**Hand-over: small FPV wing for a hobby shop**

I visited a hobby shop that sells flying kit to club pilots. They want a small electric FPV flying wing: radio-controlled, flown through a nose camera, thrown by hand and landed on its belly on grass. Their customers break airframes often, so spares matter as much as the first sale.

**Volume and cost:** 50 a year. It is a cheap product, and price counts for more than finish.

**What it must do**
- Weigh 290 g ready to fly.
- Travel assembled in a box 720 x 500 x 120 mm inside.
- Cruise for at least 15 minutes on a charge.
- Fly stably with no ballast.
- Give the camera a clear view ahead.
- Have no more than 2° of free play at any control surface.
- Survive a 5 g pull-out, and a hard nose-first landing counted as 20 g.
- Let the pilot change the battery without tools, and a broken wing or nose at the field with hand tools.

**What it must take (they stock these already)**
- Flight pack: three cells, 11.1 V, 850 mAh, 60 x 30 x 23 mm, 78 g, XT30 plug. Total draw 140 W at most.
- Video set, 12 g in all:
  - camera 19 mm wide and high, with an M2 thread in each side and a lens 10.6 mm across
  - transmitter board 20 x 20 x 4 mm, which gives off heat and needs moving air
  - whip aerial 37 mm long, which should stand clear of the wiring

**Environment:** dry weather, 5 to 35 °C, grass and some dust.

How it is made, and who supplies the rest, is open.

**Design reasoning**

## What the brief turns into

I use one datum: y aft from the nose, z up from the belly, x out from the centre line.

- **Pull-out:** I size for 327 g, my estimate of the finished mass. 0.327 kg x 9.81 x 5 = 16 N, or 8 N a side.
- **Landing:** 20 g puts 64 N on the nose, and the 78 g pack pushes forward with 15 N.
- **Launch:** with about 9.8 dm² of wing and an assumed maximum lift coefficient of 0.9, it stalls near √(2 x 3.2 / (1.2 x 0.098 x 0.9)) = 7.8 m/s. That is a brisk throw, so every gram counts.

## Layout: a clear view ahead, and the balance it costs

| Choice | Taken | Rejected | Why it loses |
|---|---|---|---|
| Propeller | behind the wing | in the nose | turns in the camera's view and meets the ground first |
| Tail | twin fins with small fixed tailplanes | fins alone | gives up area about 230 mm behind the balance, which helps stability |
| Servos | on their side in the centre section | upright in the wing | the case is 22.7 mm tall, the wing root 16.5 mm thick |
| Airframe | printed | moulded foam | 50 a year cannot pay for a mould for each shape |
| Wing material | foaming PLA, 0.56 g/cm³ | solid PLA, 1.24 g/cm³ | 83 g of wing and tail would become 184 g, mostly behind the balance |

Motor and propeller weigh 13 g and sit 200 mm behind the balance. The pack answers them from far forward, with its middle at y = 62. I estimate the neutral point at y = 167 and the balance at y = 153, on a mean chord of 159 mm: a margin of 14/159 = 9%. The pack can slide back 16 mm, which moves the balance to y = 157 and leaves 6%. Nose, pod and hatch stay in solid PLA because most of their weight lies forward.

## A wing sized for 5 g and held by one screw

A 6 x 5 mm carbon tube, 460 mm long, is glued through the centre section and reaches 139 mm into each panel. At the centre line the moment is 8 N x 160 mm = 1,280 N·mm. On a section modulus of 11 mm³ that gives 117 MPa, against 500 MPa or more for carbon tube. Beyond the tube the skin carries only about 100 N·mm, under 1 MPa.

Each panel slides onto the tube, seats on lips and is held by one M2 screw from below. The hinge pin's inner end pegs the rear of the wing.

## Elevons: torque, throw and slack

The propeller's pitch speed is 36,500/60 x 0.05 m = 30 m/s, which I take as top speed.

- **Needed:** 540 Pa x 0.0067 m² x 0.036 m x 0.25 (assumed coefficient) = 0.033 N·m at each elevon.
- **Given:** a 9 g servo holds 0.05 N·m continuously. Through an 11.5 mm arm and a 14 mm horn that is 0.06 N·m, and three times as much at stall.
- **Throw:** 23° at the servo gives about 19° at the elevon.
- **Rod:** stall puts 0.15/0.0115 = 13 N into the 1.2 mm steel rod. A straight one would buckle near 32 N, but the bends set this one 3 mm off the line of force. It then sees 13 x 3/(1 - 13/32)/0.17 mm³ = 390 MPa, and soft 304 yields near 210, so the wire must be spring-hard and a stall must be tested.
- **Hinge:** a 2 mm carbon rod runs in two bearings 8 mm long. Foamed plastic is too soft for a running fit, so they are soaked with thin CA glue and drilled to 2.05 mm.
- **Slack:** (3 x 0.05 + 0.4 x sin 13°)/14 mm = 1.0°, with 0.2 mm of end play at each end of the elevon, before the servo's own.

## Propulsion

A 1505 outrunner of 3,800 rpm a volt drives an 89 mm propeller directly on two ball bearings. I expect 8.6 A and about 3 N of thrust at full throttle. The motor is good for 12 A and its controller for 20 A.

The motor may run 55 K above a 35 °C day. PLA softens near 60 °C, so the motor stands on an ASA plate, which softens near 100 °C and has only about 10 K in hand. Two 4 mm vents and the open lead slot let the bay's air out past the motor. At the propeller disc, 44.5 mm in radius, the tailplanes lie outside x = 50.

## Materials and processes

| Pieces | Material | Process | What it asks of the shape |
|---|---|---|---|
| Centre section, leading edges, panels, elevons, tips, fins, tailplanes, tail strips | foaming PLA | filament printing | one-bead skin of 0.45 mm, a flat end to stand on, bosses that grow out of walls |
| Nose, pod, two hatch halves | solid PLA | filament printing | a nose that closes at 45°; walls of 1.5 mm in the nose, 0.9 mm in pod and front hatch, 0.45 mm in the rear hatch |
| Motor plate | ASA | filament printing | flat motor seat on the bed |
| Battery and equipment trays | PETG | filament printing | flat decks with upright posts |
| Pushrods | stainless steel 304 | wire bending | all bends in one plane |
| Crash pad, grip pads | foam, EPDM | laser cutting | plain outlines |
| Power board | FR4 | etched and soldered | through-holes for keyed sockets |

Spar, pins, screws, inserts, magnets, servos, motor and electronics are bought. Twenty-two carbon dowels, 2 x 10 mm, line up the glued joints.

## A bay that feeds, cools and stops the battery

From the front lie camera, pack, video transmitter opposite the speed controller, power board, flight controller and receiver. Two flush inlets in the nose send air past the boards. The transmitter stands on edge in grooved posts, with air on both faces, and stays at 25 mW until the aircraft is armed.

The pack bears on 5 mm of foam against a braced wall. The power board carries a 20 A fuse for the drive and a fused 3 A, 5 V supply for the rest. Servo leads run through the hollow centre section. The three motor wires run down the right side of the bay to an open slot in the motor plate, so the motor comes off with its plug on.

## Assembly and service

1. Fit motor plate and equipment tray to the centre section.
2. Screw the nose to the empty pod, slide in the battery tray with its camera, fit video transmitter and speed controller, and glue the pod on.
3. Fit power board, servos and spar, then the leading edges.
4. Build each wing with tip, elevon and pin; slide it on, screw it and connect its rod.
5. Glue on fins and tail, strap in the pack, check balance and control directions, and fit the propeller last.

The hatch has a tongue in front and magnets behind. A wing comes off after its rod and one screw. The nose comes off after four screws, reached with a hex key through the hatch.

## Check against the brief

| Target | Verdict |
|---|---|
| 290 g | missed: about 327 g estimated. Before release the shop must agree to that, or the airframe must lose 37 g without shifting the balance, which means a redesign |
| Box 720 x 500 x 120 mm | met: 640 x 440 x 105 mm with the propeller upright |
| 15 min cruise | to be tested: 0.8 x 0.85 Ah / (2 A motor + 0.3 A electronics) = 18 min |
| 140 W | to be tested: at full throttle a fresh pack of 12.6 V would give up to 95 x (12.6/11.1)³ + 10 = 149 W. So the flight controller must be set to throttle back while the pack's voltage is above 11.1 V, which gives up the extra thrust and keeps the draw to 95 W motor + 10 W electronics = 105 W; a wattmeter must confirm that |
| Stable, no ballast | to be tested: 6 to 9% margin estimated |
| Clear view | met: only the nose's rim stands ahead, 1.6 mm from the glass, and leaves about 148° from its centre; the shop must say if its lens sees wider, and the hole then be flared |
| Free play 2° | to be tested: 1.0° plus the servo's gears |
| 5 g pull-out | to be tested: the spar is ample, the printed joints are unproven |
| 20 g landing | to be tested: about 2 MPa in the nose's tip, but the pack's push also tilts its tray, which relies on glue and the nose's roof |
| Battery without tools; wing and nose with hand tools | met for pack (strap, magnets), nose (four screws) and wing panels (one screw and the rod's). Not for a broken spar: it is glued in, and must be made to slide out |
| Pack and video set | met: the pack lies between cheeks 30.8 mm apart, the lens in an 11.4 mm hole, the aerial above the back, clear of the wiring; the video set is 12 g. The transmitter's cooling is still to be measured |
| 5 to 35 °C, dry, grass and dust | to be tested: motor heat in the ASA plate and the foamed seat round it, which needs a heat-proof ring if it nears 60 °C. The open inlets need a mesh against grass |
| Cheap, 50 a year | not costed: print hours and bought parts must be priced before release; no moulds needed |

**Weak spots**
- The extra 37 g raises the stall speed by about 0.5 m/s.
- The propeller reaches 29.5 mm below the belly. It must be stopped before landing, and it is a wearing part. Stopped upright it still strikes first, so a folding one must replace it, unless the shop agrees to the breakage. It also passes the throwing hand, so the flight controller has yet to be programmed to hold the motor off until it senses the throw, and then for a delay in which the hand gets clear; the delay has to be tested, as the aircraft sinks meanwhile, and so has that no jolt in the hand passes for a throw.
- A spool that foams poorly adds weight aft, so each aircraft's balance is checked before its first flight.
- PLA will sag in a hot parked car, so the shop has to be asked to sell it with a warning.
- Pulling the battery plug is the only full isolation.
- Where the 37 g could come off is still to be worked out: the model has no lighter airframe yet, and stands at about 327 g.

design.py (build123d, millimetres) builds the pieces and their assembly, and ends with product, the parts list, where each made piece names the folder of its shop programs. Its other words: bodies: what moves as one, the first standing still; joins: how the copies of a body hold; joints: a tree, each at 0 in the pose drawn; loops: pins that close a linkage; cables: drawn only; order: each copy with the way it comes from, and how far; show: about six seconds of the product at work; in_place: wound, tied or threaded where it sits; yearly: how many are made in a year; spec: the ratings, loads, sizes and flows of such a product; turn: leaves its place by turning; drives: what moves each axis; tools: tool points with their payload; balances: it walks, flies, swims or balances. Part 1 of 3:

FILE: design.py
"""A printed FPV flying wing with a pusher propeller, two elevons and twin fins.

The airframe's pieces share one datum: y aft from the nose, z up from the belly, +x to the pilot's left.
"""
import math
from bisect import bisect
from functools import cache

from build123d import *


SPAN, LENGTH = 640, 440
# Wing and tail are printed in foaming PLA (LW-PLA): the hot bead swells, so it takes only this share of the filament and weighs 0.56 g/cm3.
# Nose, pod and hatch are solid PLA of 1.24 g/cm3, which brings the weight forward. Both are of the grade PLA; each foamed piece names its filament.
FOAM_FILAMENT, FOAM_FLOW = "foaming LW-PLA", 0.45
SKIN = 0.45  # one bead: wing, fins and tail
SHELL, NOSE_WALL = 0.9, 1.5  # the pod, and the nose that takes the landing
GLUE = 0.1  # play to each side in a glued or pushed seat
SEAM = 0.25  # gap round the hatch
PIN_D, PIN_L = 2, 10  # alignment pins
PIN_HOLE, PIN_DEEP = PIN_D + 2 * GLUE, PIN_L / 2 + 0.4

# Wing: a reflexed section, swept slightly forward
ROOT_X, PANEL_X = 91, 280
ROOT_LE, ROOT_CHORD, ROOT_THICK = 136, 166, 16.5
OUTER_LE, OUTER_CHORD, OUTER_THICK = 124, 127, 12
WING_Z, TRAILING_EDGE = 14.5, 1.0  # height and thickness of the trailing edge
CAMBER, REFLEX_AT, INCIDENCE = 0.11, 0.9, 0.012
WEBS = [(155, 141), (218, 194)]  # spanwise webs: y at the root and at the outer end
WEB_SEAM = (0.5, 0.2)  # width and depth of the seam along the top of the front web
SPAR_Y, SPAR_Z, SPAR_D, SPAR_BORE, SPAR_L = 172, 18, 6, 5, 460  # a carbon tube
SLEEVE_END = SPAR_L / 2 + 3
END_RIB, LEAD_IN = 1.2, 0.4
LIPS, LIP_OUT = [(195, 216), (221, 255)], 2.5  # stretches of the lip that enters the panel
TAB_X, TAB_W, TAB_H, PAD_T = 95.5, 7, 5.5, 2  # each panel slides on the spar and is screwed to a tab from below
INSERT_D, INSERT_L, SCREW_HOLE, SUNK_HEAD = 3, 3, 2.3, 4.7  # M2 heat-set inserts, and the holes of their screws

# Tips: x, leading edge, trailing edge, thickness, rise
TIP_ROWS = [(PANEL_X, OUTER_LE, OUTER_LE + OUTER_CHORD, OUTER_THICK, 0), (291, 125.5, 249, 11.3, 0.2), (302, 131.5, 248.5, 9.6, 0.7),
            (311, 141, 249.5, 7.2, 1.3), (317, 153, 250.5, 4.6, 1.8), (SPAN / 2, 169, 251, 2.4, 2)]
FENCE_UP, FENCE_DOWN, FENCE_T = 10.5, 4.5, 1.0
TIP_PINS = [Vector(PANEL_X, WEBS[0][1], 17), Vector(PANEL_X, WEBS[1][1], 16.4)]  # one on each web
TIP_LIPS, TIP_LIP_OUT, TIP_RIM = [(147, 183), (200, 213)], 1.8, 1.3  # stretches of the panel's lip that enters the tip, and the rim that they stand on
EDGE_PIN = Vector(ROOT_X - 4, 156, 17.5)

# Elevons: hinge line and nose radius at the root and at the outer end
HINGE_Z, HINGE_Y, NOSE_R = 15.2, (266, 222), (4.1, 3.3)
HINGE_D, HINGE_PLAY, HINGE_SEAT = 2, 0.3, 4.5  # the hinge pin is a carbon rod, free in its sleeve between the bearings
# The elevon's two bearings, hardened with thin CA glue, and the servo arm's hole are drilled this much over their pins; the horn's bush has the same play.
# With the end play, that leaves the elevon under 1 degree of slack in all.
RUNNING, HINGE_BEARING, END_PLAY = 0.05, 8, 0.2
HINGE_LUG, HINGE_LUG_Y, HINGE_COLLAR = 2, 256, (3.6, 0.3)  # the panel's root rib holds the pin, so that a wing comes off whole
COVE_GAP, TIP_GAP = 0.5, 0.6
ELEVON_THROW = 20
HORN_T, HORN_ARM, HORN_R, HORN_FOOT = 2, 14, 3.5, 28
HORN_BUSH = 3  # thin-wall brass tube, in which the rod's connector turns
HORN_X = ROOT_X + HINGE_LUG + HINGE_COLLAR[1] + END_PLAY
HINGE_WAY = Vector(PANEL_X - ROOT_X, HINGE_Y[1] - HINGE_Y[0], 0).normalized()
HINGE_L = 202

# Nose and pod: y, half width, top, belly, half width of the flat crown, height of the widest line
NOSE_Y, JOINT_Y, TAIL_Y = 55, 156, 341
POD_ROWS = [(0, 6.6, 20.6, 7.4, 2.6, 14), (2, 10, 23, 5.4, 4.2, 14), (6, 13.8, 26, 3.8, 6.5, 14.3), (12, 17.2, 28.8, 2.5, 9, 14.8),
            (30, 23.6, 34.8, 1.1, 13.5, 17), (NOSE_Y, 29, 40.7, 0.4, 17.5, 19.5), (68, 31, 43, 0.2, 19, 20.5),
            (100, 33.8, 46.5, 0, 21, 22), (130, 34.8, 47.8, 0, 22, 23), (JOINT_Y, 34, 47.5, 0, 22, 24)]
BELLY_FLAT = 0.68  # of the half width
# Hump: y, half width at its foot, top, belly, half width of the crown, blend into the wing
HUMP_ROWS = [(JOINT_Y, 34, 47.5, 0, 22, 0.8), (175, 33.2, 46.7, 0, 19, 1.5), (195, 31.7, 45.2, 0, 15.5, 4), (233, 27, 41.2, 0.3, 10.5, 8),
             (270, 21.5, 36.3, 0.9, 8, 9), (305, 17, 31.7, 1.7, 6, 8), (TAIL_Y, 13.5, 27.3, 2.5, 4.5, 4)]
CENTRE_TE, CENTRE_SWEEP, SCALLOP = 309, 0.27, (14, 12, 7.5)  # scallop: x where it ends, its depth, its spread
RIBS, FIN_RIB_Y = (38, 63), 222  # x of each, and where the rib under a fin starts
RIB_WINDOWS = [[(180, 14), (196, 14), (200, 18), (196, 22), (180, 22)], [(207, 13.5), (244, 13.5), (247, 16.5), (244, 19.3), (207, 22)]]
SIDE_WINDOW = [(217, 13), (252, 13.3), (252, 18.2), (217, 22)]
LENS_Z, LENS_HOLE = 14, 11.4
INLET = (13, 29, 12, 10)  # flush inlets: y of the point, y of the mouth, height of the middle, width of the mouth
INLET_RAMP = (18, 20)  # x of their floor at the point and at the mouth
AERIAL_X, AERIAL_D, AERIAL_TOP, AERIAL_RAKE = 15, 4.4, 45, 8  # the top of the aerial's fairing rises with the back
AERIAL_FAIRING = (9, 12, 7.2)  # length ahead, length behind, width
BULKHEAD, BULKHEAD_WAY = 2, (17.8, 35.5)  # its opening: half width and top
NOSE_SCREWS = [(s * 21.5, z) for s in (1, -1) for z in (12.5, 28.5)]
POD_PINS = [(s * x, z) for s in (1, -1) for x, z in ((30, 25.5), (27, 7))]

# Hatch
HATCH_Y, HATCH_END, HATCH_Z, HATCH_R = 68, 234, 30, 4
HATCH_TAIL = [(202, HATCH_Z), (220, 32.3), (230, 36.5), (HATCH_END, 42)]  # its lower edge rises to the crown
NOTCH = (11, 4.5)
HATCH_POINT = 1 / 8  # slope of its rear edge in plan
RIM_T = 1.0  # the ledge that it lies on
MAGNET_D, MAGNET_H, MAGNET_X, MAGNET_Y = 5, 2, 24, 190
HATCH_PINS = [(-14, 44.3), (14, 44.3)]
BAY = [(24, NOSE_Y), (26, HATCH_Y), (29.3, 100), (30.4, 130), (29.5, JOINT_Y), (28.3, 175), (25, 203)]  # inner edge of the ledge
TONGUE_W, TONGUE_L, TONGUE_PLAY = 14, 5, 0.4

# Fins: z, leading edge, trailing edge, thickness
FIN_X, FIN_Z = 80.5, 21.5
FIN_ROWS = [(FIN_Z, 252, 392, 8), (30, 263, 394, 7.7), (44, 290, 397.5, 7), (60, 327, 401.5, 5.8), (69, 358, 403.7, 4.6), (73, 380, 404.7, 3.4)]
FIN_TOP, FIN_CORNER = [(380, 72.8), (403.7, 70)], 2.5
PLINTH_END = 310
FIN_PINS, TAIL_PIN, FIN_WEB = (276, 302), 366, 334  # y of each

# Tailplanes: the blade reaches inward from TAIL_X, the strip outward. Rows: x, leading edge, trailing edge, thickness
TAIL_X, TAIL_Z, STRIP_X, STRIP_Y = 76, 13.5, 94, 361
TAIL_ROWS = [(40.3, 409, 420, 2.2), (41.5, 399, 426, 3.4), (44.5, 387, 431, 4.6), (52, 362, 434.5, 6.3), (68, 317, 436.5, 8.6), (TAIL_X, 303, 437.5, 9.5)]
SADDLE, CHEEK = (7, 28), (25, 2)  # width and length of the pad that is glued under the fin; length and height of the cheek that lines it up
STRIP_PINS, TAIL_WEB, TAIL_POINT = (376, 402), 412, 306  # y of each

# Servos: 9 g micro size, lying in the centre section with their arms in the panels
SERVO_Y, SERVO_Z = 188, 17.7
SERVO_L, SERVO_W, SERVO_EARS, SERVO_EAR_T, SERVO_EAR_PITCH = 22.8, 12.2, 32.3, 2.5, 27.8
SERVO_UP, SERVO_DOWN, SERVO_AXIS = 6.8, 15.9, 6.1
SERVO_COLLAR, SERVO_COLLAR_H, SPLINE_D, SPLINE_H = 11.6, 4, 4.8, 3  # 21-tooth spline
ARM_T, ARM_HOLES, ARM_HOLE_D = 1.5, (7.5, 9.5, 11.5), 1
ARM_TOP = SERVO_UP + SERVO_COLLAR_H + SPLINE_H + 1.2
ARM_X = ROOT_X + ARM_TOP - ARM_T / 2
SLOT_L, SLOT_W, NECK_W = 34, 9, 9.5  # the arm's slot through both skins of the panel, and its neck to the root
SLOT_ARCH = (3.8, 9, 5.3)  # its outer side closes in a flat point
SERVO_THROW = 23

# Pushrods with a Z-bend at the servo and a screw connector at the horn
ROD_D, ROD_BEND, ROD_KINK_R, ROD_TOE, ROD_CROSS, ROD_SLANT, ROD_END = 1.2, 1.8, 5, 3.5, 2, 6, 272
CONNECTOR_D, CONNECTOR_L, CONNECTOR_PIN, CONNECTOR_BORE_AT, CONNECTOR_PLAY = 4.5, 5.5, 2.5, 2, 0.15  # the play is along its pin
ROD_Z = SERVO_Z + ARM_HOLES[-1]
CONNECTOR_NECK = HORN_T + 2 * CONNECTOR_PLAY
CONNECTOR_X = HORN_X + HORN_T + CONNECTOR_PLAY
ROD_SLANT_L = ((ARM_X - ROD_CROSS / 2 - CONNECTOR_X - CONNECTOR_BORE_AT - ROD_BEND * math.cos(math.radians(ROD_SLANT))
                - ROD_KINK_R * (1 - math.cos(math.radians(ROD_SLANT)))) / math.sin(math.radians(ROD_SLANT)))
ROD_TAIL_L = (ROD_END - SERVO_Y - ROD_BEND * (1 - math.sin(math.radians(ROD_SLANT)))
              - ROD_SLANT_L * math.cos(math.radians(ROD_SLANT)) - ROD_KINK_R * math.sin(math.radians(ROD_SLANT)))

# Motor 1505 (four M2 on a 9 circle) and its 89 propeller (1.5 shaft, two M2 5 apart)
MOTOR_Z, MOTOR_D, MOTOR_H, MOTOR_BASE, MOTOR_FOOT, MOTOR_PCD = 15, 19.4, 12.4, 16.5, 2.5, 9
STATOR_D, STATOR_H, SHAFT_D, BEARING_D, BEARING_H = 15, 5, 1.5, 4, 2
TUBE_D, TUBE_H, BEARING_Z = 5.6, 9.4, (0.6, 7.4)
PLATE_D, PLATE_T, PLUG_D, PLUG_L, VENT_D, VENT_R = 24, 2, 18.8, 4, 4, 5.9
VENTS, MOTOR_TURN = (0, 270), 45  # round the shaft from the left; 270 is the top
LEAD_SLOT, PHASE_D = (5.4, 4.6, 11.5), 1.6  # the motor's leads lie in an open slot on the right: its width, and where it starts and ends from the shaft
LUG_W, LUG_R, LUG_L, LUG_SCREW = 6.4, 5.6, 7.5, 4  # one screw through the belly holds the plate by this lug
PROP_D, PROP_PITCH, HUB_D, HUB_H, PROP_SCREWS = 89, 50, 10, 4, 5
PROP_ROWS = [(3.5, 5, 2.4), (9, 7, 1.9), (16, 10.5, 1.4), (25, 12, 1.2), (33, 11, 1), (40, 7.5, 0.7), (PROP_D / 2, 2.5, 0.5)]  # radius, chord, thickness

# Trays and equipment
TRAY_Z, TRAY_T, TRAY_HALF, RAIL_X = 5, 1.2, 16.6, 13
DECK = TRAY_Z + TRAY_T
FRONT_TRAY, REAR_TRAY = (21.5, 168), (181, 224)
TRAY_WINDOWS, TRAY_SHOULDER = [(30, 48), (58, 82), (92, 106), (112, 131)], 20  # the shoulders stop against the pod's bulkhead
FRONT_TEETH, REAR_TEETH = (144, 154), (190.5, 203.5)  # teeth on the rails, which locate the trays
TRAY_SLIDE, TRAY_PLAY = 4, 0.2  # the battery tray drops over its teeth, then slides forward, which brings the lens into the nose's hole; its play to each side
CAMERA_W, CAMERA_L, CAMERA_Y, LENS_D, LENS_L, EAR_T = 19, 9, 12, 10.6, 11, 1.6  # 19 x 19 x 20 micro camera, M2 in each side; its lens lies 1 inside the nose
CAMERA_SCREW_Y = CAMERA_Y + CAMERA_L / 2
# Three cells, 850 mAh. The neutral point lies at y = 167, and the mean chord is 159. With the pack on its front pad the aircraft balances
# at y = 153, a static margin of 9 %; with the pack on its rear stop at y = 157, a margin of 6 %.
BATTERY, BATTERY_Y, BATTERY_TRAVEL = (30, 60, 23), 32, 16
CRASH_PAD, GRIP_PAD, GRIP_PADS, PAD_CORNER = (30, 22, 5), (26, 8, 1), (53, 87), 1.5  # foam ahead of the pack; rubber under it, and y of each
BATTERY_Z = DECK + GRIP_PAD[2]
WALL_Y, WALL_T = BATTERY_Y - CRASH_PAD[2], 1.4
WALL_TOP = [(11, 31), (14.5, 29.5), (TRAY_HALF, 27.4)]  # close under the nose's roof, in which it wedges in a crash
REAR_STOP = (22, 1.6, 5)
STRAP_W, STRAP_T, STRAP_Y = 12, 1, 75
VIDEO, VIDEO_Y, VIDEO_X, VIDEO_BOARD = (4, 20, 20), 112, 21, 1.2
UPSTAND, VIDEO_GROOVE = (1.6, 14), 0.8
AERIAL_L, AERIAL_WAVE, AERIAL_FOOT = 37, 13, 38  # a sleeve dipole: two quarter waves at 5.8 GHz, standing clear of the fairing
BOARD_W, BOARD_L, BOARD_T, BOARD_Y, BOARD_POST = 44, 36, 1.2, 149, 4.4
BOARD_HOLES, BOARD_HOLE_D = [(x, y) for x in (-18.5, 18.5) for y in (-14.5, 14.5)], 2.4
BOARD_CORNER, BOARD_RIB = 2, (2, 2.2)
BOARD_Z = DECK + BOARD_POST
# Middle of each connector on the power board, its pins and their pitch and holes: XT30, 2.54 headers, JST PH
SOCKETS = {"battery": ((-8, -12), 2, 5, 1.8), "drive": ((-8, 2), 2, 5, 1.8), "left servo": ((11.1, 15), 3, 2.54, 1), "right servo": ((-11.1, 15), 3, 2.54, 1),
           "link": ((0, 14.5), 5, 2, 0.75), "video": ((10, -14.5), 4, 2, 0.75)}
CONTROLLER_W, CONTROLLER_Y, CONTROLLER_POST, DAMPER_H = 27, 197, 5.6, 1.5
CONTROLLER_HOLES = [(x, y) for x in (-10, 10) for y in (-10, 10)]  # 20 x 20 pattern
CONTROLLER_Z = DECK + CONTROLLER_POST + DAMPER_H
# The speed controller stands opposite the video transmitter, in the air from the inlet; ahead of both, fingers reach the battery's sides.
SPEED_CONTROL, SPEED_CONTROL_AT = (13, 26, 4.5), Vector(-VIDEO_X, VIDEO_Y, DECK + 7.5)
MOTOR_SOCKET_AT, PHASE_PITCH = SPEED_CONTROL_AT + Vector(-4.2, 7.5, 0), 3.5  # MR30, lying on its rear end
RECEIVER, RECEIVER_AT = (11, 18, 3), Vector(3, 218, DECK)
POST_D, PILOT_D = 5.4, 1.7
# Width, depth and height of each socket, and the grip of its plug
SHROUDS = {"battery": (10.2, 5.2, 7.7, 6.5), "drive": (10.2, 5.2, 7.7, 6.5), "motor": (12, 5.2, 7.7, 6.5), "link": (11.9, 4.5, 6, 2), "video": (9.9, 4.5, 6, 2)}
HEADER, HEADER_PIN, SERVO_PLUG_L, PLUG_GRIP = 2.54, 0.64, 14, 0.03


# ---------------------------------------------------------------- curves and lofts

def between(rows, at):
    """The row at that value of the first column, on curves through the rows that never overshoot them."""
    steps = [b[0] - a[0] for a, b in zip(rows, rows[1:])]
    rates = [[(v - u) / h for u, v in zip(a, b)] for a, b, h in zip(rows, rows[1:], steps)]
    slopes = [rates[0], *([2 * p * q / (p + q) if p * q > 0 else 0 for p, q in zip(a, b)] for a, b in zip(rates, rates[1:])), rates[-1]]
    k = min(max(bisect([r[0] for r in rows], at) - 1, 0), len(steps) - 1)
    t, h = (at - rows[k][0]) / steps[k], steps[k]
    return [(1 + 2 * t) * (1 - t) ** 2 * a + t * (1 - t) ** 2 * h * p + t * t * (3 - 2 * t) * b + t * t * (t - 1) * h * q
            for a, b, p, q in zip(rows[k], rows[k + 1], slopes[k], slopes[k + 1])]


def spread(a, b, count, bias=1):
    """Stations from a to b; a bias over 1 crowds them toward a."""
    return [a + (b - a) * (k / (count - 1)) ** bias for k in range(count)]


def along_span(x, root, outer):
    return root + (outer - root) * (x - ROOT_X) / (PANEL_X - ROOT_X)


def inset(points, wall):
    """A chain of points, moved by wall to the right of its way."""
    ways = [(Vector(*b) - Vector(*a)).normalized() for a, b in zip(points, points[1:])]
    moved = []
    for point, a, b in zip(points, [ways[0], *ways], [*ways, ways[-1]]):
        shift = (a + b) * (wall / (1 + a.dot(b)))
        moved.append((point[0] + shift.Y, point[1] - shift.X))
    return moved


def fair_curve(points):
    """A smooth curve that follows a chain of points from its first to its last."""
    last = len(points) - 3
    return Edge.make_bspline(points, [0] * 3 + list(range(last + 1)) + [last] * 3, 3)


def shut(curve):
    return Wire([curve, Edge.make_line(curve @ 1, curve @ 0)])


def prism(plane, outline, start, end):
    """An outline on a plane, drawn out from start to end along its normal."""
    face = Face(Wire.make_polygon([plane.offset(start).from_local_coords(p) for p in outline]))
    return Solid.extrude(face, plane.z_dir * (end - start))


def block(x0, x1, y0, y1, z0, z1):
    return Solid.make_box(abs(x1 - x0), y1 - y0, z1 - z0, Plane((min(x0, x1), y0, z0)))


def rod(start, way, length, d):
    return Solid.make_cylinder(d / 2, length, Plane(origin=start, z_dir=way))


def both_sides(*shapes):
    return [*shapes, *(shape.mirror(Plane.YZ) for shape in shapes)]


# ---------------------------------------------------------------- wing

def half_thickness(u, thick):
    """Four-digit thickness form, at the share u of the chord."""
    return 5 * thick * (0.2969 * math.sqrt(u) - 0.126 * u - 0.3516 * u ** 2 + 0.2843 * u ** 3 - 0.1036 * u ** 4) + TRAILING_EDGE / 2 * u


def wing_height(u, chord, thick, side):
    """z of the upper (1) or lower (-1) surface."""
    return WING_Z + chord * (1 - u) * (INCIDENCE + CAMBER * u * (REFLEX_AT - u)) + side * half_thickness(u, thick)


def aerofoil(chord, height, wall=0.0, end=1.0):
    """Points (along, across) from the tail under the section, round its nose and back over it."""
    def point(u, side):
        a, b = (Vector(v * chord, height(v, side)) for v in (max(u - 1e-5, 0), u + 1e-5))
        way = (b - a).normalized() if u else Vector(0, side)
        return u * chord + side * wall * way.Y, height(u, side) - side * wall * way.X
    shares = [end * (1 - math.cos(t)) / (1 - math.cos(2)) for t in spread(0, 2, 13)]
    return [point(u, -1) for u in shares[:0:-1]] + [point(u, 1) for u in shares]


def through(points):
    return Edge.make_spline(points, parameters=list(range(len(points))))


def wing_section(x, le, chord, thick, wall=0.0, end=1.0, rise=0.0):
    points = aerofoil(chord, lambda u, side: wing_height(u, chord, thick, side) + rise, wall, end)
    return shut(through([(x, le + y, z) for y, z in points]))


def panel_core(*stations):
    """The panel's shape less a wall that changes along the span; each station is x and the wall there."""
    return Solid.make_loft([wing_section(x, along_span(x, ROOT_LE, OUTER_LE), along_span(x, ROOT_CHORD, OUTER_CHORD),
                                         along_span(x, ROOT_THICK, OUTER_THICK), wall, 0.85) for x, wall in stations], ruled=len(stations) > 2)


def panel_loft(x0, x1, wall=0.0):
    return panel_core((x0, wall), (x1, wall))


def tip_loft(wall=0.0):
    """The tip, or with a wall the room in it."""
    x0, x1 = (PANEL_X + END_RIB, SPAN / 2 - 2.5) if wall else (PANEL_X, SPAN / 2)
    sections = []
    for x in spread(x1, x0, 9, 1.5)[::-1]:
        _, le, te, thick, rise = between(TIP_ROWS, x)
        lean = wall * (1 + 3 * (x - PANEL_X) / (SPAN / 2 - PANEL_X))  # the wall is cut aslant where the edge curves away
        sections.append(wing_section(x, le + lean, te - le - lean, thick, wall, 0.96 if wall else 1, rise))
    return Solid.make_loft(sections)


def hinge_point(x):
    return Vector(x, along_span(x, *HINGE_Y), HINGE_Z)


def elevon_loft(x0, x1, wall=0.0):
    """A round nose about the hinge line and a straight wedge behind it."""
    sections = []
    for x in (x0, x1):
        axis, r = hinge_point(x), along_span(x, *NOSE_R) - wall
        chord = along_span(x, ROOT_LE + ROOT_CHORD, OUTER_LE + OUTER_CHORD) - axis.Y
        half = TRAILING_EDGE / 2 - 0.3 * wall
        if wall:
            chord *= (r - half) / (r + wall - TRAILING_EDGE / 2)
        top, nose, bottom = (axis + way for way in (Vector(0, 0, r), Vector(0, -r, 0), Vector(0, 0, -r)))
        upper, lower = (Vector(x, axis.Y + chord, WING_Z + 0.15 * wall + side * half) for side in (1, -1))
        sections.append(Wire([Edge.make_three_point_arc(top, nose, bottom), Edge.make_line(bottom, lower), Edge.make_line(lower, upper), Edge.make_line(upper, top)]))
    return Solid.make_loft(sections)


def cove():
    """What the elevon takes out of the panel: a round bed, and all that lies behind its two lips."""
    ends = (ROOT_X - 5, PANEL_X + 5)
    bed = Solid.make_loft([Wire.make_circle(along_span(x, *NOSE_R) + COVE_GAP, Plane(hinge_point(x), x_dir=(0, 1, 0), z_dir=(1, 0, 0))) for x in ends])
    lips = [(x, hinge_point(x).Y - 0.65 * along_span(x, *NOSE_R)) for x in ends]
    return [bed, prism(Plane.XY, [*lips, (ends[1], TAIL_Y), (ends[0], TAIL_Y)], 0, 40)]


# ---------------------------------------------------------------- fuselage

def shoulder(w, crown, top, foot):
    """Half of a back or belly, from beside the centre line to short of its foot."""
    run, drop = w - crown, top - foot
    return [(0.6 * crown, top), (crown, top), (crown + 0.33 * run, top - 0.09 * drop), (crown + 0.8 * run, top - 0.42 * drop), (crown + 0.97 * run, top - 0.75 * drop)]


def full_width(half):
    return [(-x, z) for x, z in half[::-1]] + half


def belly_flat(w):
    """The belly is boxy along the bay and rounds off toward the nose."""
    return w * min(BELLY_FLAT, 0.1 + w / 30, 0.3 + w / 55)


def pod_section(y, wall=0.0):
    _, w, top, belly, crown, mid = between(POD_ROWS, y)
    wall *= math.hypot(1, 0.8 * (between(POD_ROWS, y + 0.1)[1] - w) / 0.1)
    back = full_width(shoulder(w, crown, top, mid) + [(w, mid + 0.8), (w, mid)])
    under = full_width(shoulder(w, belly_flat(w), belly, mid) + [(w, mid - 0.8), (w, mid)])[::-1]
    return Wire([fair_curve([(x, y, z) for x, z in inset(chain, wall)]) for chain in (back, under)])


def nose_loft(y0, y1, wall=0.0):
    return Solid.make_loft([pod_section(y, wall) for y in spread(y0, y1, 14, 1.7)])


def pod_loft(y0, y1, wall=0.0):
    return Solid.make_loft([pod_section(y, wall) for y in spread(y0, y1, 8)])


def centre_edge(x):
    """y of the centre section's trailing edge."""
    end, depth, width = SCALLOP
    x = max(x, end)
    return CENTRE_TE + (ROOT_X - x) * CENTRE_SWEEP + depth * math.exp((end - x) / width)


def centre_height(x, y, side):
    """The root section, drawn out toward the centre section's longer trailing edge."""
    chord = centre_edge(x) - ROOT_LE
    share = (y - ROOT_LE) / chord
    return wing_height(share + (chord / ROOT_CHORD - 1) * share * (1 - share ** 3) * 0.8, ROOT_CHORD, ROOT_THICK, side)


def centre_surface(y, side, wall=0.0):
    """The back (1) or belly (-1) across the whole centre section: hump, blend and wing in one line."""
    _, w, top, belly, crown, blend = between(HUMP_ROWS, y)
    foot = centre_height(w, y, side)
    if side > 0:
        half = shoulder(w, crown, top, foot)
    else:
        w -= 0.8 * (TAIL_Y - y) / (TAIL_Y - JOINT_Y)
        half = shoulder(w, w * (0.8 - 0.45 * (y - JOINT_Y) / (TAIL_Y - JOINT_Y)), belly, foot)
    half += [(w, foot)] + [(x, centre_height(x, y, side)) for x in spread(w + blend, ROOT_X + 3, 8, 1.5)]
    return [(x, y, z) for x, z in inset(full_width(half), side * wall)]


@cache
def centre_side(side, wall=0.0):
    """All that lies under the back, or over the belly."""
    sections, far = [], 60 if side < 0 else -10
    for y in spread(JOINT_Y - 2, TAIL_Y + 2, 13):
        line = centre_surface(y, side, wall)
        corners = [line[-1], (ROOT_X + 3, y, far), (-ROOT_X - 3, y, far), line[0]]
        sections.append(Wire([fair_curve(line), *(Edge.make_line(a, b) for a, b in zip(corners, corners[1:]))]))
    return Solid.make_loft(sections)


def centre_loft(wall=0.0):
    """The centre section, or with a wall the room in it."""
    side_x, front, short = (ROOT_X - END_RIB, JOINT_Y + 0.6, 4.5) if wall else (ROOT_X, JOINT_Y, 0)
    edge = [(x - short / 2 * (1 - x / side_x), centre_edge(x) - short, -20) for x in spread(SCALLOP[0], side_x, 9, 1.8)]
    edge[0] = (edge[0][0], TAIL_Y - short, -20)
    left, right = through(edge), through([(-x, y, z) for x, y, z in edge])
    corners = [left @ 1, (side_x, front, -20), (-side_x, front, -20), right @ 1]
    plan = Face(Wire([left, *(Edge.make_line(a, b) for a, b in zip(corners, corners[1:])), right, Edge.make_line(right @ 0, left @ 0)]))
    return (Solid.extrude(plan, (0, 0, 90)) & centre_side(1, wall) & centre_side(-1, wall)).solid()


# ---------------------------------------------------------------- fins and tail

def blade_points(le, te, thick, wall=0.0, lean=0.0):
    """A symmetric section that stays thick far aft, as (y, offset); lean sets its room back from a swept edge."""
    points = aerofoil(te - le - lean, lambda u, side: side * half_thickness(u * (0.75 + 0.25 * u ** 3), thick), wall, 0.97 if wall else 1)
    return [(le + lean + y, offset) for y, offset in points]


def fin_loft(wall=0.0):
    z0, z1 = (FIN_Z + 0.6, FIN_ROWS[-2][0] - 1.5) if wall else (FIN_Z, FIN_ROWS[-1][0])
    return Solid.make_loft([shut(through([(x, y, z) for y, x in blade_points(*between(FIN_ROWS, z)[1:], wall, wall * (z - 10) / 8)]))
                            for z in spread(z1, z0, 9, 1.4)[::-1]])


def plinth():
    """The fin's root section, flaring down into the wing."""
    _, le, te, thick = FIN_ROWS[0]
    sections = [shut(through([(FIN_X + x, y, z) for y, x in blade_points(le - flare, te, thick + 2 * flare)])) for z, flare in ((WING_Z, 1.5), (FIN_Z, 0))]
    return Solid.make_loft(sections) & block(0, ROOT_X, JOINT_Y, PLINTH_END, 0, 40)


def tail_section(x, le, te, thick, wall=0.0, lean=0.0):
    return shut(through([(x, y, TAIL_Z + z) for y, z in blade_points(le, te, thick, wall, lean)]))


def tail_loft(wall=0.0):
    x0, x1 = (TAIL_ROWS[1][0] + 1, TAIL_X - 0.8) if wall else (TAIL_ROWS[0][0], TAIL_X)
    return Solid.make_loft([tail_section(*between(TAIL_ROWS, x), wall, 5 * wall) for x in spread(x0, x1, 10, 1.8)])


def strip_loft(wall=0.0):
    _, le, te, thick = TAIL_ROWS[-1]
    x0, x1 = (TAIL_X + 0.8, STRIP_X + 0.1) if wall else (TAIL_X, STRIP_X)
    return Solid.make_loft([tail_section(x0, le, te, thick, wall), tail_section(x1, le, LENGTH, thick, wall)])


# ---------------------------------------------------------------- features that several pieces share

AFT, UP, LEFT = Vector(0, 1, 0), Vector(0, 0, 1), Vector(1, 0, 0)


def under_panel(x, y):
    le, chord = along_span(x, ROOT_LE, OUTER_LE), along_span(x, ROOT_CHORD, OUTER_CHORD)
    return Vector(x, y, wing_height((y - le) / chord, chord, along_span(x, ROOT_THICK, OUTER_THICK), -1))


# The heads of the screws that hold the panels and the motor plate lie just inside the skin.
WING_SCREW = under_panel(TAB_X, JOINT_Y + TAB_W / 2) + UP * 0.15
TAB_Z = WING_SCREW.Z + PAD_T
PLATE_SCREW = Vector(0, TAIL_Y - LUG_SCREW, between(HUMP_ROWS, TAIL_Y - LUG_SCREW)[3] + 0.1)


def sunk_hole(head, depth):
    """For a countersunk M2 screw that goes in from below."""
    r, mouth = SCREW_HOLE / 2, SUNK_HEAD / 2
    half = [(0, -1), (mouth, -1), (mouth, -0.1), (r, mouth - r - 0.1), (r, depth), (0, depth)]
    return Solid.revolve(Face(Wire.make_polygon([head + Vector(x, 0, z) for x, z in half])), 360, Axis(head, UP))


def pin_hole(joint, way, d=PIN_HOLE, depth=PIN_DEEP):
    """The socket of an alignment pin or magnet, to both sides of a joint face, with a lead-in at each mouth."""
    r, plane = d / 2, Plane(origin=joint, z_dir=way)
    half = [(0, depth), (r - 0.3, depth), (r, depth - 0.3), (r, 0.4), (r + 0.3, 0.1)]
    outline = [plane.from_local_coords((x, 0, z)) for x, z in half + [(x, -z) for x, z in half[::-1]]]
    return Solid.revolve(Face(Wire.make_polygon(outline)), 360, Axis(joint, way))


def grown_boss(root, foot, length, d, way=AFT):
    """A boss that grows out of a wall at root, so that it prints without support, and is d across from foot on."""
    circles = [Wire.make_circle(r, Plane(origin=at, z_dir=way)) for at, r in ((root, 0.3), (foot, d / 2), (Vector(foot) + way * length, d / 2))]
    return Solid.make_loft(circles, ruled=True)


def hatch_cutter(gap=0.0):
    """The hatch as seen from the side, drawn right across the fuselage."""
    front = HATCH_Y - gap
    with BuildPart() as cutter:
        with BuildSketch(Plane.YZ):
            with BuildLine():
                tail = [(y + gap * (z > HATCH_Z), z) for y, z in HATCH_TAIL]
                Spline(*tail, tangents=((1, 0), (0.3, 1)))
                Polyline(tail[-1], (tail[-1][0], 60), (front, 60), (front, HATCH_Z + HATCH_R))
                RadiusArc((front, HATCH_Z + HATCH_R), (front + HATCH_R, HATCH_Z), -HATCH_R)
                Line((front + HATCH_R, HATCH_Z), tail[0])
            make_face()
        extrude(amount=45, both=True)
        end = HATCH_END - 0.5 + gap
        add(prism(Plane.XY, [(-50, 0), (50, 0), (50, end - 50 * HATCH_POINT), (0, end), (-50, end - 50 * HATCH_POINT)], 0, 70), mode=Mode.INTERSECT)
    return cutter.part


def ledges():
    """The ledges of the bay and of the hatch, as one band each side that the hatch's edge splits."""
    outline = [(BAY[0][0], BAY[0][1] - 5), *BAY[1:], (40, BAY[-1][1]), (40, BAY[0][1] - 5)]
    return both_sides(prism(Plane.XY, outline, HATCH_Z - RIM_T, HATCH_Z + RIM_T))


def rails(y0, y1, tooth):
    """A tray lies on them. The flanks of their teeth are slanted, to print and to lead the tray in."""
    front, rear = tooth
    outline = [(y0, -1), (y1, -1), (y1, TRAY_Z), (rear, TRAY_Z), (rear - LEAD_IN, DECK), (front + 1.5, DECK), (front, TRAY_Z), (y0, TRAY_Z)]
    return both_sides(prism(Plane.YZ, outline, RAIL_X - SHELL / 2, RAIL_X + SHELL / 2))


def frame_opening():
    """The way through the frames at the joint of pod and centre section."""
    with BuildPart() as opening:
        with BuildSketch(Plane.XZ.offset(-JOINT_Y)) as outline:
            Polygon(*full_width([(21, 41.3), (28.5, 32), (26.5, 28.5), (26.5, 22), (30, 19), (30, 12), (23, 10), (23, TRAY_Z)]), align=None)
            fillet(outline.vertices(), 1.5)
        extrude(amount=3, both=True)
    return opening.part


def bulkhead_opening(foot=BULKHEAD_WAY[0]):
    """The way for the battery, the wires and the cooling air through the nose joint; in the pod its foot narrows to centre the tray."""
    side, top = BULKHEAD_WAY
    with BuildPart() as opening:
        with BuildSketch(Plane.XZ.offset(-NOSE_Y)) as outline:
            Polygon(*full_width([(side, top), (side, 24), (25.5, 24), (25.5, 16.8), (side, 16.8), (side, DECK + 3), (foot, DECK + 1), (foot, TRAY_Z - 1)]), align=None)
            fillet(outline.vertices().filter_by_position(Axis.Y, 10, 40), 1.5)
        extrude(amount=4, both=True)
    return opening.part


def aerial_fairing():
    ahead, behind, width = AERIAL_FAIRING
    with BuildPart() as fairing:
        with BuildSketch(Plane.XY.offset(34)):
            with BuildLine(Location((AERIAL_X, NOSE_Y))):
                for side in (1, -1):
                    half = side * width / 2
                    Bezier((0, -ahead), (0.4 * half, -ahead), (half, -ahead / 2), (half, 0))
                    Bezier((half, 0), (half, 0.4 * behind), (side * SKIN, behind))
                Line((SKIN, behind), (-SKIN, behind))
            make_face()
        extrude(amount=20)
        split(bisect_by=Plane((0, NOSE_Y, AERIAL_TOP)).rotated((AERIAL_RAKE, 0, 0)), keep=Keep.BOTTOM)
    return fairing.part


def aerial_sleeve():
    return rod((AERIAL_X, NOSE_Y, BULKHEAD_WAY[1]), UP, 12, AERIAL_D + 1.8)


def aerial_bore():
    return rod((AERIAL_X, NOSE_Y, 30), UP, 20, AERIAL_D)


def inlet(wall=0.0):
    """A flush inlet: a triangle whose floor sinks toward its mouth."""
    point, mouth, z, width = INLET
    floor = [(INLET_RAMP[0] - wall, point), (INLET_RAMP[1] - wall, mouth), (30, mouth), (30, point)]
    if wall:  # the casing behind it grows out of the skin on a slant
        floor[1:2] = [(INLET_RAMP[1] - wall - 0.4, mouth - 3), (INLET_RAMP[1] + 2, mouth)]
    sides = [(point, z - 0.5 - wall), (mouth + 1, z - width / 2 - wall), (mouth + 1, z + width / 2 + wall), (point, z + 0.5 + wall)]
    return prism(Plane.XY, floor, 0, 30) & prism(Plane.YZ, sides, 10, 35)


def spar_bore(start, end, mouths, wall=0.0):
    """Along the spar, with a lead-in at its start and, with two mouths, at its end; with a wall, the sleeve round it."""
    r = SPAR_D / 2 + GLUE + wall
    first = [(start - 1, r + LEAD_IN), (start, r + LEAD_IN), (start + 2 * LEAD_IN, r)]
    last = [(start + end - x, radius) for x, radius in first[::-1]] if mouths > 1 else [(end, r)]
    outline = [(x, SPAR_Y + radius, SPAR_Z) for x, radius in [(first[0][0], 0), *first, *last, (last[-1][0], 0)]]
    return Solid.revolve(Face(Wire.make_polygon(outline)), 360, Axis((0, SPAR_Y, SPAR_Z), LEFT))


def along_hinge(x0, x1, d):
    """A round about the hinge line, whose ends lie square to the span."""
    return rod(hinge_point(x0) - HINGE_WAY * d, HINGE_WAY, (x1 - x0) / HINGE_WAY.X + 2 * d, d) & block(x0, x1, 0, TAIL_Y, 0, 40)


def hinge_lead_in(x, d):
    """A countersink where the hinge pin enters a face at x, from the root."""
    reach = 2 * LEAD_IN
    return Solid.make_cone(d / 2 + 1.5 * LEAD_IN, d / 2 - 0.1, 2 * reach, Plane(hinge_point(x) - HINGE_WAY * 0.6 * reach, z_dir=HINGE_WAY))


def span_web(y_root, y_outer, end=PANEL_X + 5, thick=SKIN, low=0):
    """An upright web from the root outward."""
    line = [(x, along_span(x, y_root, y_outer)) for x in (ROOT_X - 5, end)]
    return prism(Plane.XY, [(x, y - thick / 2) for x, y in line] + [(x, y + thick / 2) for x, y in line[::-1]], low, 40)


def mirrored(piece):
    with BuildPart() as other:
        add(piece)
        mirror(about=Plane.YZ, mode=Mode.REPLACE)
    return other.part


# ---------------------------------------------------------------- printed fuselage

@cache
def make_nose():
    _, mouth, z, width = INLET
    throat = prism(Plane.YZ, [(mouth, z - 0.45 * width), (mouth, z + 0.45 * width), (mouth - 3, z + 0.37 * width), (mouth - 6, z), (mouth - 3, z - 0.37 * width)], 10, 25)
    with BuildPart() as room:
        add(nose_loft(2, NOSE_Y - BULKHEAD, NOSE_WALL))
        # the room closes on the lens as a cone
        add(block(-30, 30, 0, 20, -5, 40) - Solid.make_cone(LENS_HOLE / 2 - 1, LENS_HOLE / 2 + 19, 20, Plane((0, 1.5, LENS_Z), z_dir=AFT)), mode=Mode.SUBTRACT)
        add([grown_boss((1.15 * x, NOSE_Y - 18, 18 + 1.2 * (z - 18)), (x, NOSE_Y - 6, z), 6, 7) for x, z in NOSE_SCREWS], mode=Mode.SUBTRACT)
        add([*both_sides(inlet(NOSE_WALL)), aerial_sleeve()], mode=Mode.SUBTRACT)
    with BuildPart() as nose:
        add(nose_loft(0, NOSE_Y))
        add(aerial_fairing() & block(0, 30, 0, NOSE_Y, 0, 60))
        add(room.part, mode=Mode.SUBTRACT)
        add([*both_sides(inlet(), throat), bulkhead_opening(), aerial_bore()], mode=Mode.SUBTRACT)
        with Locations(Plane.XZ):
            with Locations((0, LENS_Z)):
                Hole(LENS_HOLE / 2, 8)
        with Locations(Plane.XZ.offset(-NOSE_Y)):
            with Locations(*NOSE_SCREWS):
                Hole(INSERT_D / 2, INSERT_L + 1.5)
    return nose.part


@cache
def pod_shell():
    """Pod and front hatch, before the hatch's edge parts them."""
    with BuildPart() as room:
        add(pod_loft(NOSE_Y + BULKHEAD, JOINT_Y + 1, SHELL))
        add([*ledges(), aerial_sleeve()], mode=Mode.SUBTRACT)
        x = TONGUE_W / 2 + TONGUE_PLAY  # cheeks that centre the hatch's tongue
        add(both_sides(prism(Plane.XY, [(x, NOSE_Y), (x + 1.8, NOSE_Y), (x + 1.8, HATCH_Y - 1), (x + 0.9, HATCH_Y - 1), (x, HATCH_Y - 3)], 38.5, 50)), mode=Mode.SUBTRACT)
        strap_end = STRAP_Y + STRAP_W / 2 + TRAY_SLIDE
        strap_way = prism(Plane.YZ, [(STRAP_Y - STRAP_W / 2 - 1, 6), (STRAP_Y - STRAP_W / 2 - 1, 3.5), (strap_end + 0.5, 3.5), (strap_end + 3, 6)], -20, 20)
        add([rail - strap_way for rail in rails(NOSE_Y, JOINT_Y + 2, FRONT_TEETH)], mode=Mode.SUBTRACT)
        add([grown_boss((1.15 * x, JOINT_Y - 18, 18 + 1.1 * (z - 18)), (x, JOINT_Y - 7, z), 9, 5.4) for x, z in POD_PINS], mode=Mode.SUBTRACT)
        add(block(-40, 40, JOINT_Y - 1, JOINT_Y + 2, HATCH_Z + RIM_T / 2, 60), mode=Mode.SUBTRACT)  # the hatch's frame
        add([rod((x, JOINT_Y - 6.5, z), AFT, 9, 5.4) for x, z in HATCH_PINS], mode=Mode.SUBTRACT)
    with BuildPart() as shell:
        add(pod_loft(NOSE_Y, JOINT_Y))
        add(aerial_fairing() & block(0, 30, NOSE_Y, 100, 0, 60))
        add(room.part, mode=Mode.SUBTRACT)
        add([bulkhead_opening(TRAY_HALF + TRAY_PLAY), frame_opening(), aerial_bore()], mode=Mode.SUBTRACT)
        add([pin_hole((x, JOINT_Y, z), AFT) for x, z in POD_PINS + HATCH_PINS], mode=Mode.SUBTRACT)
    return shell.part


@cache
def make_pod():
    with BuildPart() as pod:
        add(pod_shell())
        add(hatch_cutter(SEAM), mode=Mode.SUBTRACT)
        with Locations(Plane.XZ.offset(-NOSE_Y)):
            with Locations(*NOSE_SCREWS):
                Hole(SCREW_HOLE / 2, BULKHEAD + 0.5)
    return pod.part


@cache
def make_front_hatch():
    def under_skin(y, depth):
        return y, between(POD_ROWS, y)[2] - depth
    with BuildPart() as hatch:
        add(pod_shell())
        add(hatch_cutter(), mode=Mode.INTERSECT)
        with BuildSketch(Plane.YZ):  # the tongue that reaches under the pod's back
            Polygon(under_skin(HATCH_Y - TONGUE_L, SHELL + 0.8), under_skin(HATCH_Y - TONGUE_L, SHELL + 1.7), under_skin(HATCH_Y + 3, SHELL + 2), under_skin(HATCH_Y + 8, SHELL / 2),
                    under_skin(HATCH_Y + 1.6, SHELL / 2), under_skin(HATCH_Y + 0.6, SHELL + 0.25), under_skin(HATCH_Y - 2, SHELL + 0.25), align=None)
        extrude(amount=TONGUE_W / 2, both=True)
    return hatch.part


@cache
def centre_shell():
    """Centre section and rear hatch, before the hatch's edge parts them."""
    ribs = [block(x - SKIN / 2, x + SKIN / 2, JOINT_Y, TAIL_Y, 6, 28).cut(*(prism(Plane.YZ, window, 0, ROOT_X) for window in RIB_WINDOWS)) for x in RIBS]
    magnet_boss = grown_boss((MAGNET_X + 7, MAGNET_Y - 13, HATCH_Z), (MAGNET_X, MAGNET_Y - 4, HATCH_Z), 8, 8.6)
    fin_rib = prism(Plane.YZ, [(FIN_RIB_Y - 10, 7), (FIN_RIB_Y, 17), (FIN_RIB_Y - 10, 27), (TAIL_Y, 27), (TAIL_Y, 7)], FIN_X - SKIN / 2, FIN_X + SKIN / 2)
    fin_boss = prism(Plane.YZ, [(FIN_PINS[0] - 10, 22), (FIN_PINS[0] - 1, 11), (FIN_PINS[0] + 3, 11), (FIN_PINS[0] + 3, 22)], FIN_X - 2.3, FIN_X + 2.3)
    hinge_boss = prism(Plane.XY, [(ROOT_X, HINGE_Y[0] - 8), (ROOT_X, HINGE_Y[0] + 4), (ROOT_X - 6, HINGE_Y[0] + 4), (ROOT_X - 6, HINGE_Y[0] - 1)], 0, 30)
    pin_bosses = [rod((x, JOINT_Y, z), AFT, 6.5, 5.4) for x, z in POD_PINS + HATCH_PINS]
    motor_seat = block(-17, 17, TAIL_Y - 12, TAIL_Y, 0, 40) - Solid.make_cone(PLUG_D / 2 + 9, PLUG_D / 2 - 1, 10, Plane((0, TAIL_Y - 14, MOTOR_Z), z_dir=AFT))
    pad_z = MOTOR_Z - PLUG_D / 2 - 2 * GLUE
    screw_pad = prism(Plane.YZ, [(TAIL_Y - LUG_L - 6, 1), (TAIL_Y - LUG_L, pad_z), (TAIL_Y, pad_z), (TAIL_Y, 1)], -LUG_W / 2, LUG_W / 2)
    with BuildPart() as room:
        add(centre_loft(SKIN))
        add([*both_sides(*ribs, fin_rib, magnet_boss, fin_boss, hinge_boss, rod(EDGE_PIN, AFT, 6.5, 5.4)), *ledges(), *rails(JOINT_Y, REAR_TRAY[1], REAR_TEETH), *pin_bosses,
             motor_seat, screw_pad], mode=Mode.SUBTRACT)
    magnet_pocket = pin_hole((MAGNET_X, MAGNET_Y, HATCH_Z), UP, MAGNET_D + 2 * GLUE, MAGNET_H)
    with BuildPart() as shell:
        add(centre_loft())
        add(both_sides(plinth()))
        add(room.part, mode=Mode.SUBTRACT)
        add([frame_opening(), *both_sides(magnet_pocket), *(pin_hole((x, JOINT_Y, z), AFT) for x, z in POD_PINS + HATCH_PINS)], mode=Mode.SUBTRACT)
    return shell.part


def root_lips():
    """Stretches of a lip that locates the panel from inside; each starts on a slant, and its edge leads in."""
    seat, end = SKIN + GLUE, ROOT_X + LIP_OUT
    ring = panel_core((ROOT_X - 0.5, seat), (end - 1, seat), (end, seat + LEAD_IN)) - panel_loft(ROOT_X - 1, end + 1, seat + SHELL)
    stretches = [prism(Plane.XY, [(ROOT_X - 1, y0), (ROOT_X + 4, y0 + 5), (ROOT_X + 4, y1), (ROOT_X - 1, y1)], 0, 40) for y0, y1 in LIPS]
    return [lip for stretch in stretches for lip in (ring & stretch).solids()]


def wing_tab():
    """It reaches into the panel's root, and holds the insert of the wing's screw."""
    end, top = TAB_X + TAB_W / 2, TAB_Z + TAB_H
    outline = [(ROOT_X - 1, TAB_Z), (end - 0.8, TAB_Z), (end, TAB_Z + 0.8), (end, top - 0.8), (end - 0.8, top), (ROOT_X - 1, top)]
    return prism(Plane.XZ, outline, -JOINT_Y - TAB_W, -JOINT_Y) - rod(WING_SCREW, UP, PAD_T + TAB_H + 1, INSERT_D)


def hinge_socket():
    """The hinge pin's end pegs the wing's rear. Oval, so that the swept pin enters as the panel slides along the spar."""
    sweep_back = -(HINGE_SEAT - 0.5) * HINGE_WAY.Y
    with BuildPart() as socket:
        with BuildSketch(Plane.YZ.offset(ROOT_X)):
            with Locations((HINGE_Y[0] + sweep_back / 2, HINGE_Z)):
                SlotCenterToCenter(sweep_back, HINGE_D + HINGE_PLAY)
        extrude(amount=-HINGE_SEAT)
        for depth, lead in ((0, 2 * LEAD_IN), (2 * LEAD_IN, 0)):
            with BuildSketch(Plane.YZ.offset(ROOT_X - depth)):
                with Locations((HINGE_Y[0] + sweep_back / 2, HINGE_Z)):
                    SlotCenterToCenter(sweep_back, HINGE_D + HINGE_PLAY + lead)
        loft()
    return socket.part


def centre_windows():
    """Through the side rib for the servo and its lead, and through side rib and front face to save weight."""
    with BuildPart() as windows:
        with BuildSketch(Plane.YZ.offset(ROOT_X - END_RIB - 0.2)):
            with Locations((SERVO_Y - SERVO_AXIS + SERVO_L / 2, SERVO_Z)):
                Rectangle(SERVO_L + 0.5, SERVO_W + 0.5)
                Polygon((SERVO_L / 2 + 0.25, -SERVO_W / 2 + 1), (SERVO_L / 2 + 4, 0), (SERVO_L / 2 + 0.25, SERVO_W / 2 - 1), (0, 0), align=None)  # a gable, to print
            with Locations((SERVO_Y - SERVO_AXIS - 0.7, SERVO_Z)):
                Rectangle(2, 5)
            Polygon(*SIDE_WINDOW, align=None)
        extrude(amount=END_RIB + 0.4)
        with BuildSketch(Plane.XZ.offset(-JOINT_Y)):
            with Locations((48, EDGE_PIN.Z), (73, EDGE_PIN.Z)):
                SlotOverall(18, 8)
        extrude(amount=1, both=True)
    return windows.part.solids()


@cache
def make_centre_section():
    fin_sockets = [pin_hole((FIN_X, y, FIN_Z), UP) for y in FIN_PINS]
    with BuildPart() as centre:
        add(centre_shell())
        add([hatch_cutter(SEAM), spar_bore(-ROOT_X, ROOT_X, 2), sunk_hole(PLATE_SCREW, 5), *both_sides(*centre_windows(), hinge_socket(), pin_hole(EDGE_PIN, AFT), *fin_sockets)], mode=Mode.SUBTRACT)
        add(both_sides(*root_lips(), wing_tab()))
        with Locations(Plane((0, TAIL_Y, MOTOR_Z), z_dir=AFT)):  # the motor plate's seat
            CounterSinkHole(PLUG_D / 2 + GLUE, PLUG_D / 2 + 0.5, 8, 90)
        with Locations((0, TAIL_Y, MOTOR_Z)):  # the way of the motor's leads
            Box(LEAD_SLOT[2], 24, LEAD_SLOT[0], align=(Align.MAX, Align.CENTER, Align.CENTER), mode=Mode.SUBTRACT)
    return centre.part


@cache
def make_rear_hatch():
    with BuildPart() as hatch:
        add(centre_shell())
        add(hatch_cutter(), mode=Mode.INTERSECT)
        with Locations((0, HATCH_END, 40)):  # the notch by which a fingernail lifts it
            Box(NOTCH[0], 2 * NOTCH[1], 20, mode=Mode.SUBTRACT)
    return hatch.part

# ---------------------------------------------------------------- printed wing

@cache
def make_left_leading_edge():
    def span(x0, x1, wall=0.0):
        return Solid.extrude(Face(wing_section(x0, ROOT_LE, ROOT_CHORD, ROOT_THICK, wall, 0.85)), (x1 - x0, 0, 0))
    with BuildPart() as room:
        add(span(20, ROOT_X - 0.8, SKIN))
        add(block(0, ROOT_X, JOINT_Y - SKIN, TAIL_Y, 0, 40), mode=Mode.SUBTRACT)
        add(block(EDGE_PIN.X - 2.5, ROOT_X, JOINT_Y - 6.5, JOINT_Y, EDGE_PIN.Z - 2.5, EDGE_PIN.Z + 2.5), mode=Mode.SUBTRACT)
    with BuildPart() as edge:
        add(span(25, ROOT_X))
        split(bisect_by=Plane.XZ.offset(-JOINT_Y), keep=Keep.TOP)
        chamfer(edge.edges().group_by(Axis.Y)[-1].sort_by(SortBy.LENGTH)[-2:], 0.25)
        add(room.part, mode=Mode.SUBTRACT)
        add([pod_loft(NOSE_Y, JOINT_Y + 1, -GLUE), pin_hole(EDGE_PIN, AFT)], mode=Mode.SUBTRACT)
    return edge.part


def tip_lips():
    """Stretches of a lip on the panel's outer rim; they enter the tip, and their edge leads in."""
    seat, end = SKIN + 1.5 * GLUE, PANEL_X + TIP_LIP_OUT
    core = panel_core((PANEL_X - 0.5, seat), (end - 0.6, seat), (end, seat + 0.25))
    return [core & block(PANEL_X - 1, end + 1, y0, y1, 0, 40) for y0, y1 in TIP_LIPS]


def hinge_lug():
    """The panel's root rib, from behind the lips round the hinge pin, and the collar that the elevon runs on."""
    axis, r = hinge_point(ROOT_X), NOSE_R[0]
    with BuildPart() as lug:
        with BuildSketch(Plane.YZ.offset(ROOT_X)):
            with Locations((axis.Y, axis.Z)):
                Circle(r - 0.2)
                Rectangle(axis.Y - HINGE_LUG_Y, 4 * r, align=(Align.MAX, Align.CENTER))
        extrude(amount=HINGE_LUG)
        add(along_hinge(ROOT_X, ROOT_X + HINGE_LUG + HINGE_COLLAR[1], HINGE_COLLAR[0]))
    return lug.part


@cache
def make_left_panel():
    seam_w, seam_deep = WEB_SEAM
    lug = hinge_lug()
    with BuildPart() as room:
        add(panel_core((ROOT_X - 1, SKIN), (PANEL_X - 2.5, SKIN), (PANEL_X - 0.8, TIP_RIM), (PANEL_X + TIP_LIP_OUT + 1, TIP_RIM)))
        rear_web = [y - r - COVE_GAP - SKIN for y, r in zip(HINGE_Y, NOSE_R)]
        add([*(span_web(*ends) for ends in [*WEBS, rear_web]), span_web(SPAR_Y, SPAR_Y, SLEEVE_END), lug], mode=Mode.SUBTRACT)
        add(span_web(*WEBS[0], thick=seam_w + 2 * SKIN, low=SPAR_Z) - panel_loft(ROOT_X - 6, PANEL_X + 6, SKIN + seam_deep + 0.1), mode=Mode.SUBTRACT)  # under the seam
        add(spar_bore(ROOT_X, SLEEVE_END, 1, SKIN), mode=Mode.SUBTRACT)  # the spar's sleeve
        add(block(ROOT_X - 5, TAB_X + TAB_W / 2 + 1, WEBS[0][0] - 2, JOINT_Y + TAB_W + 1, 0, TAB_Z), mode=Mode.SUBTRACT)  # the pad of the wing's screw
        add([grown_boss((PANEL_X - 16, along_span(PANEL_X - 16, *web), pin.Z), pin - LEFT * 6.5, 8, 5.4, LEFT) for web, pin in zip(WEBS, TIP_PINS)], mode=Mode.SUBTRACT)
    with BuildPart() as panel:
        add(panel_loft(ROOT_X, PANEL_X))
        add(tip_lips())
        add([part - lug for part in cove()], mode=Mode.SUBTRACT)
        add(room.part, mode=Mode.SUBTRACT)
        with BuildSketch(Plane.XY.offset(HINGE_Z + 1)):  # where the horn swings forward
            with Locations((ROOT_X + HINGE_LUG, HINGE_Y[0] - 3.2)):
                Polygon((0, -4), (3.6, -4), (8.6, 1), (0, 1), align=None)
        extrude(amount=10, dir=UP, mode=Mode.SUBTRACT)
        add(span_web(*WEBS[0], thick=seam_w, low=SPAR_Z) - panel_loft(ROOT_X - 6, PANEL_X + 6, seam_deep), mode=Mode.SUBTRACT)  # the seam
        add([spar_bore(ROOT_X, SLEEVE_END + 1, 1), *(pin_hole(pin, LEFT) for pin in TIP_PINS), sunk_hole(WING_SCREW, PAD_T + 1)], mode=Mode.SUBTRACT)
        add([along_hinge(ROOT_X - 1, HORN_X, HINGE_D + RUNNING), hinge_lead_in(ROOT_X, HINGE_D + RUNNING)], mode=Mode.SUBTRACT)
        for side in (1, -1):  # the slot for the servo's arm, which spares the spar's sleeve
            with BuildSketch(Plane.XY.offset(SPAR_Z + side * (SPAR_D / 2 + 1.5))) as slot:
                with Locations((ARM_X - 1, SERVO_Y)):
                    Ellipse(SLOT_W / 2, SLOT_L / 2)
                    Polygon((SLOT_ARCH[0], -SLOT_ARCH[1]), (SLOT_ARCH[2], 0), SLOT_ARCH[:2], align=None)
                with Locations((ROOT_X, SERVO_Y)):
                    Rectangle(2 * (ARM_X - 1 - ROOT_X), NECK_W)
                fillet(slot.vertices().filter_by_position(Axis.X, ROOT_X, ARM_X - 2), 2.5)
            extrude(amount=side * 10, mode=Mode.SUBTRACT)
    return panel.part


def elevon_bearings(side):
    """They are drilled after printing, one from each end: mouth, way, diameter and depth."""
    ends = [(hinge_point(HORN_X), HINGE_WAY), (hinge_point(PANEL_X - END_PLAY), -HINGE_WAY)]
    return [(on_side(mouth, side), on_side(way, side), HINGE_D + RUNNING, HINGE_BEARING + 1) for mouth, way in ends]


def hinge_sleeve_bore():
    """Free round the pin, and narrowing gently into the bearing at each end."""
    start, length = hinge_point(HORN_X), (PANEL_X - END_PLAY - HORN_X) / HINGE_WAY.X
    first = [(-1, HINGE_D + RUNNING), (HINGE_BEARING, HINGE_D + RUNNING), (HINGE_BEARING + 1, HINGE_D + HINGE_PLAY)]
    half = [(-1, 0), *first, *((length - run, d) for run, d in first[::-1]), (length + 1, 0)]
    return Solid.revolve(Face(Wire.make_polygon([start + HINGE_WAY * run + UP * d / 2 for run, d in half])), 360, Axis(start, HINGE_WAY))


@cache
def make_left_elevon():
    outer_end, axis, sleeve = PANEL_X - TIP_GAP, hinge_point(HORN_X + HORN_T / 2), HINGE_D + HINGE_PLAY + 2 * SKIN
    with BuildPart() as room:
        add(elevon_loft(HORN_X + HORN_T, outer_end + 1, SKIN))
        add([along_hinge(ROOT_X, PANEL_X + 2, sleeve), span_web(*(y + 0.6 for y in HINGE_Y))], mode=Mode.SUBTRACT)
    with BuildPart() as elevon:
        add(elevon_loft(HORN_X, outer_end))
        with BuildSketch(Plane.YZ.offset(HORN_X)):  # the horn
            with BuildLine(Location((axis.Y, axis.Z))):
                crest = (HORN_R * math.cos(math.radians(35)), HORN_ARM + HORN_R * math.sin(math.radians(35)))
                Polyline((HORN_FOOT, 0.4), (2, 0.4), (-2.5, 2), (-HORN_R, HORN_ARM))
                ThreePointArc((-HORN_R, HORN_ARM), (0, HORN_ARM + HORN_R), crest)
                Bezier(crest, (0.36 * HORN_FOOT, 0.4 * HORN_ARM), (HORN_FOOT, 0.4))
            make_face()
        extrude(amount=HORN_T)
        add(room.part, mode=Mode.SUBTRACT)
        add(along_hinge(outer_end - 1, PANEL_X - END_PLAY, sleeve + 0.2))  # the collar that runs on the tip
        add([hinge_sleeve_bore(), hinge_lead_in(HORN_X, HINGE_D + RUNNING)], mode=Mode.SUBTRACT)
        with Locations(Plane(axis + Vector(HORN_T / 2, 0, HORN_ARM), z_dir=LEFT)):
            CounterSinkHole((HORN_BUSH + RUNNING) / 2, HORN_BUSH / 2 + 0.3, HORN_T + 1, 90)
    return elevon.part
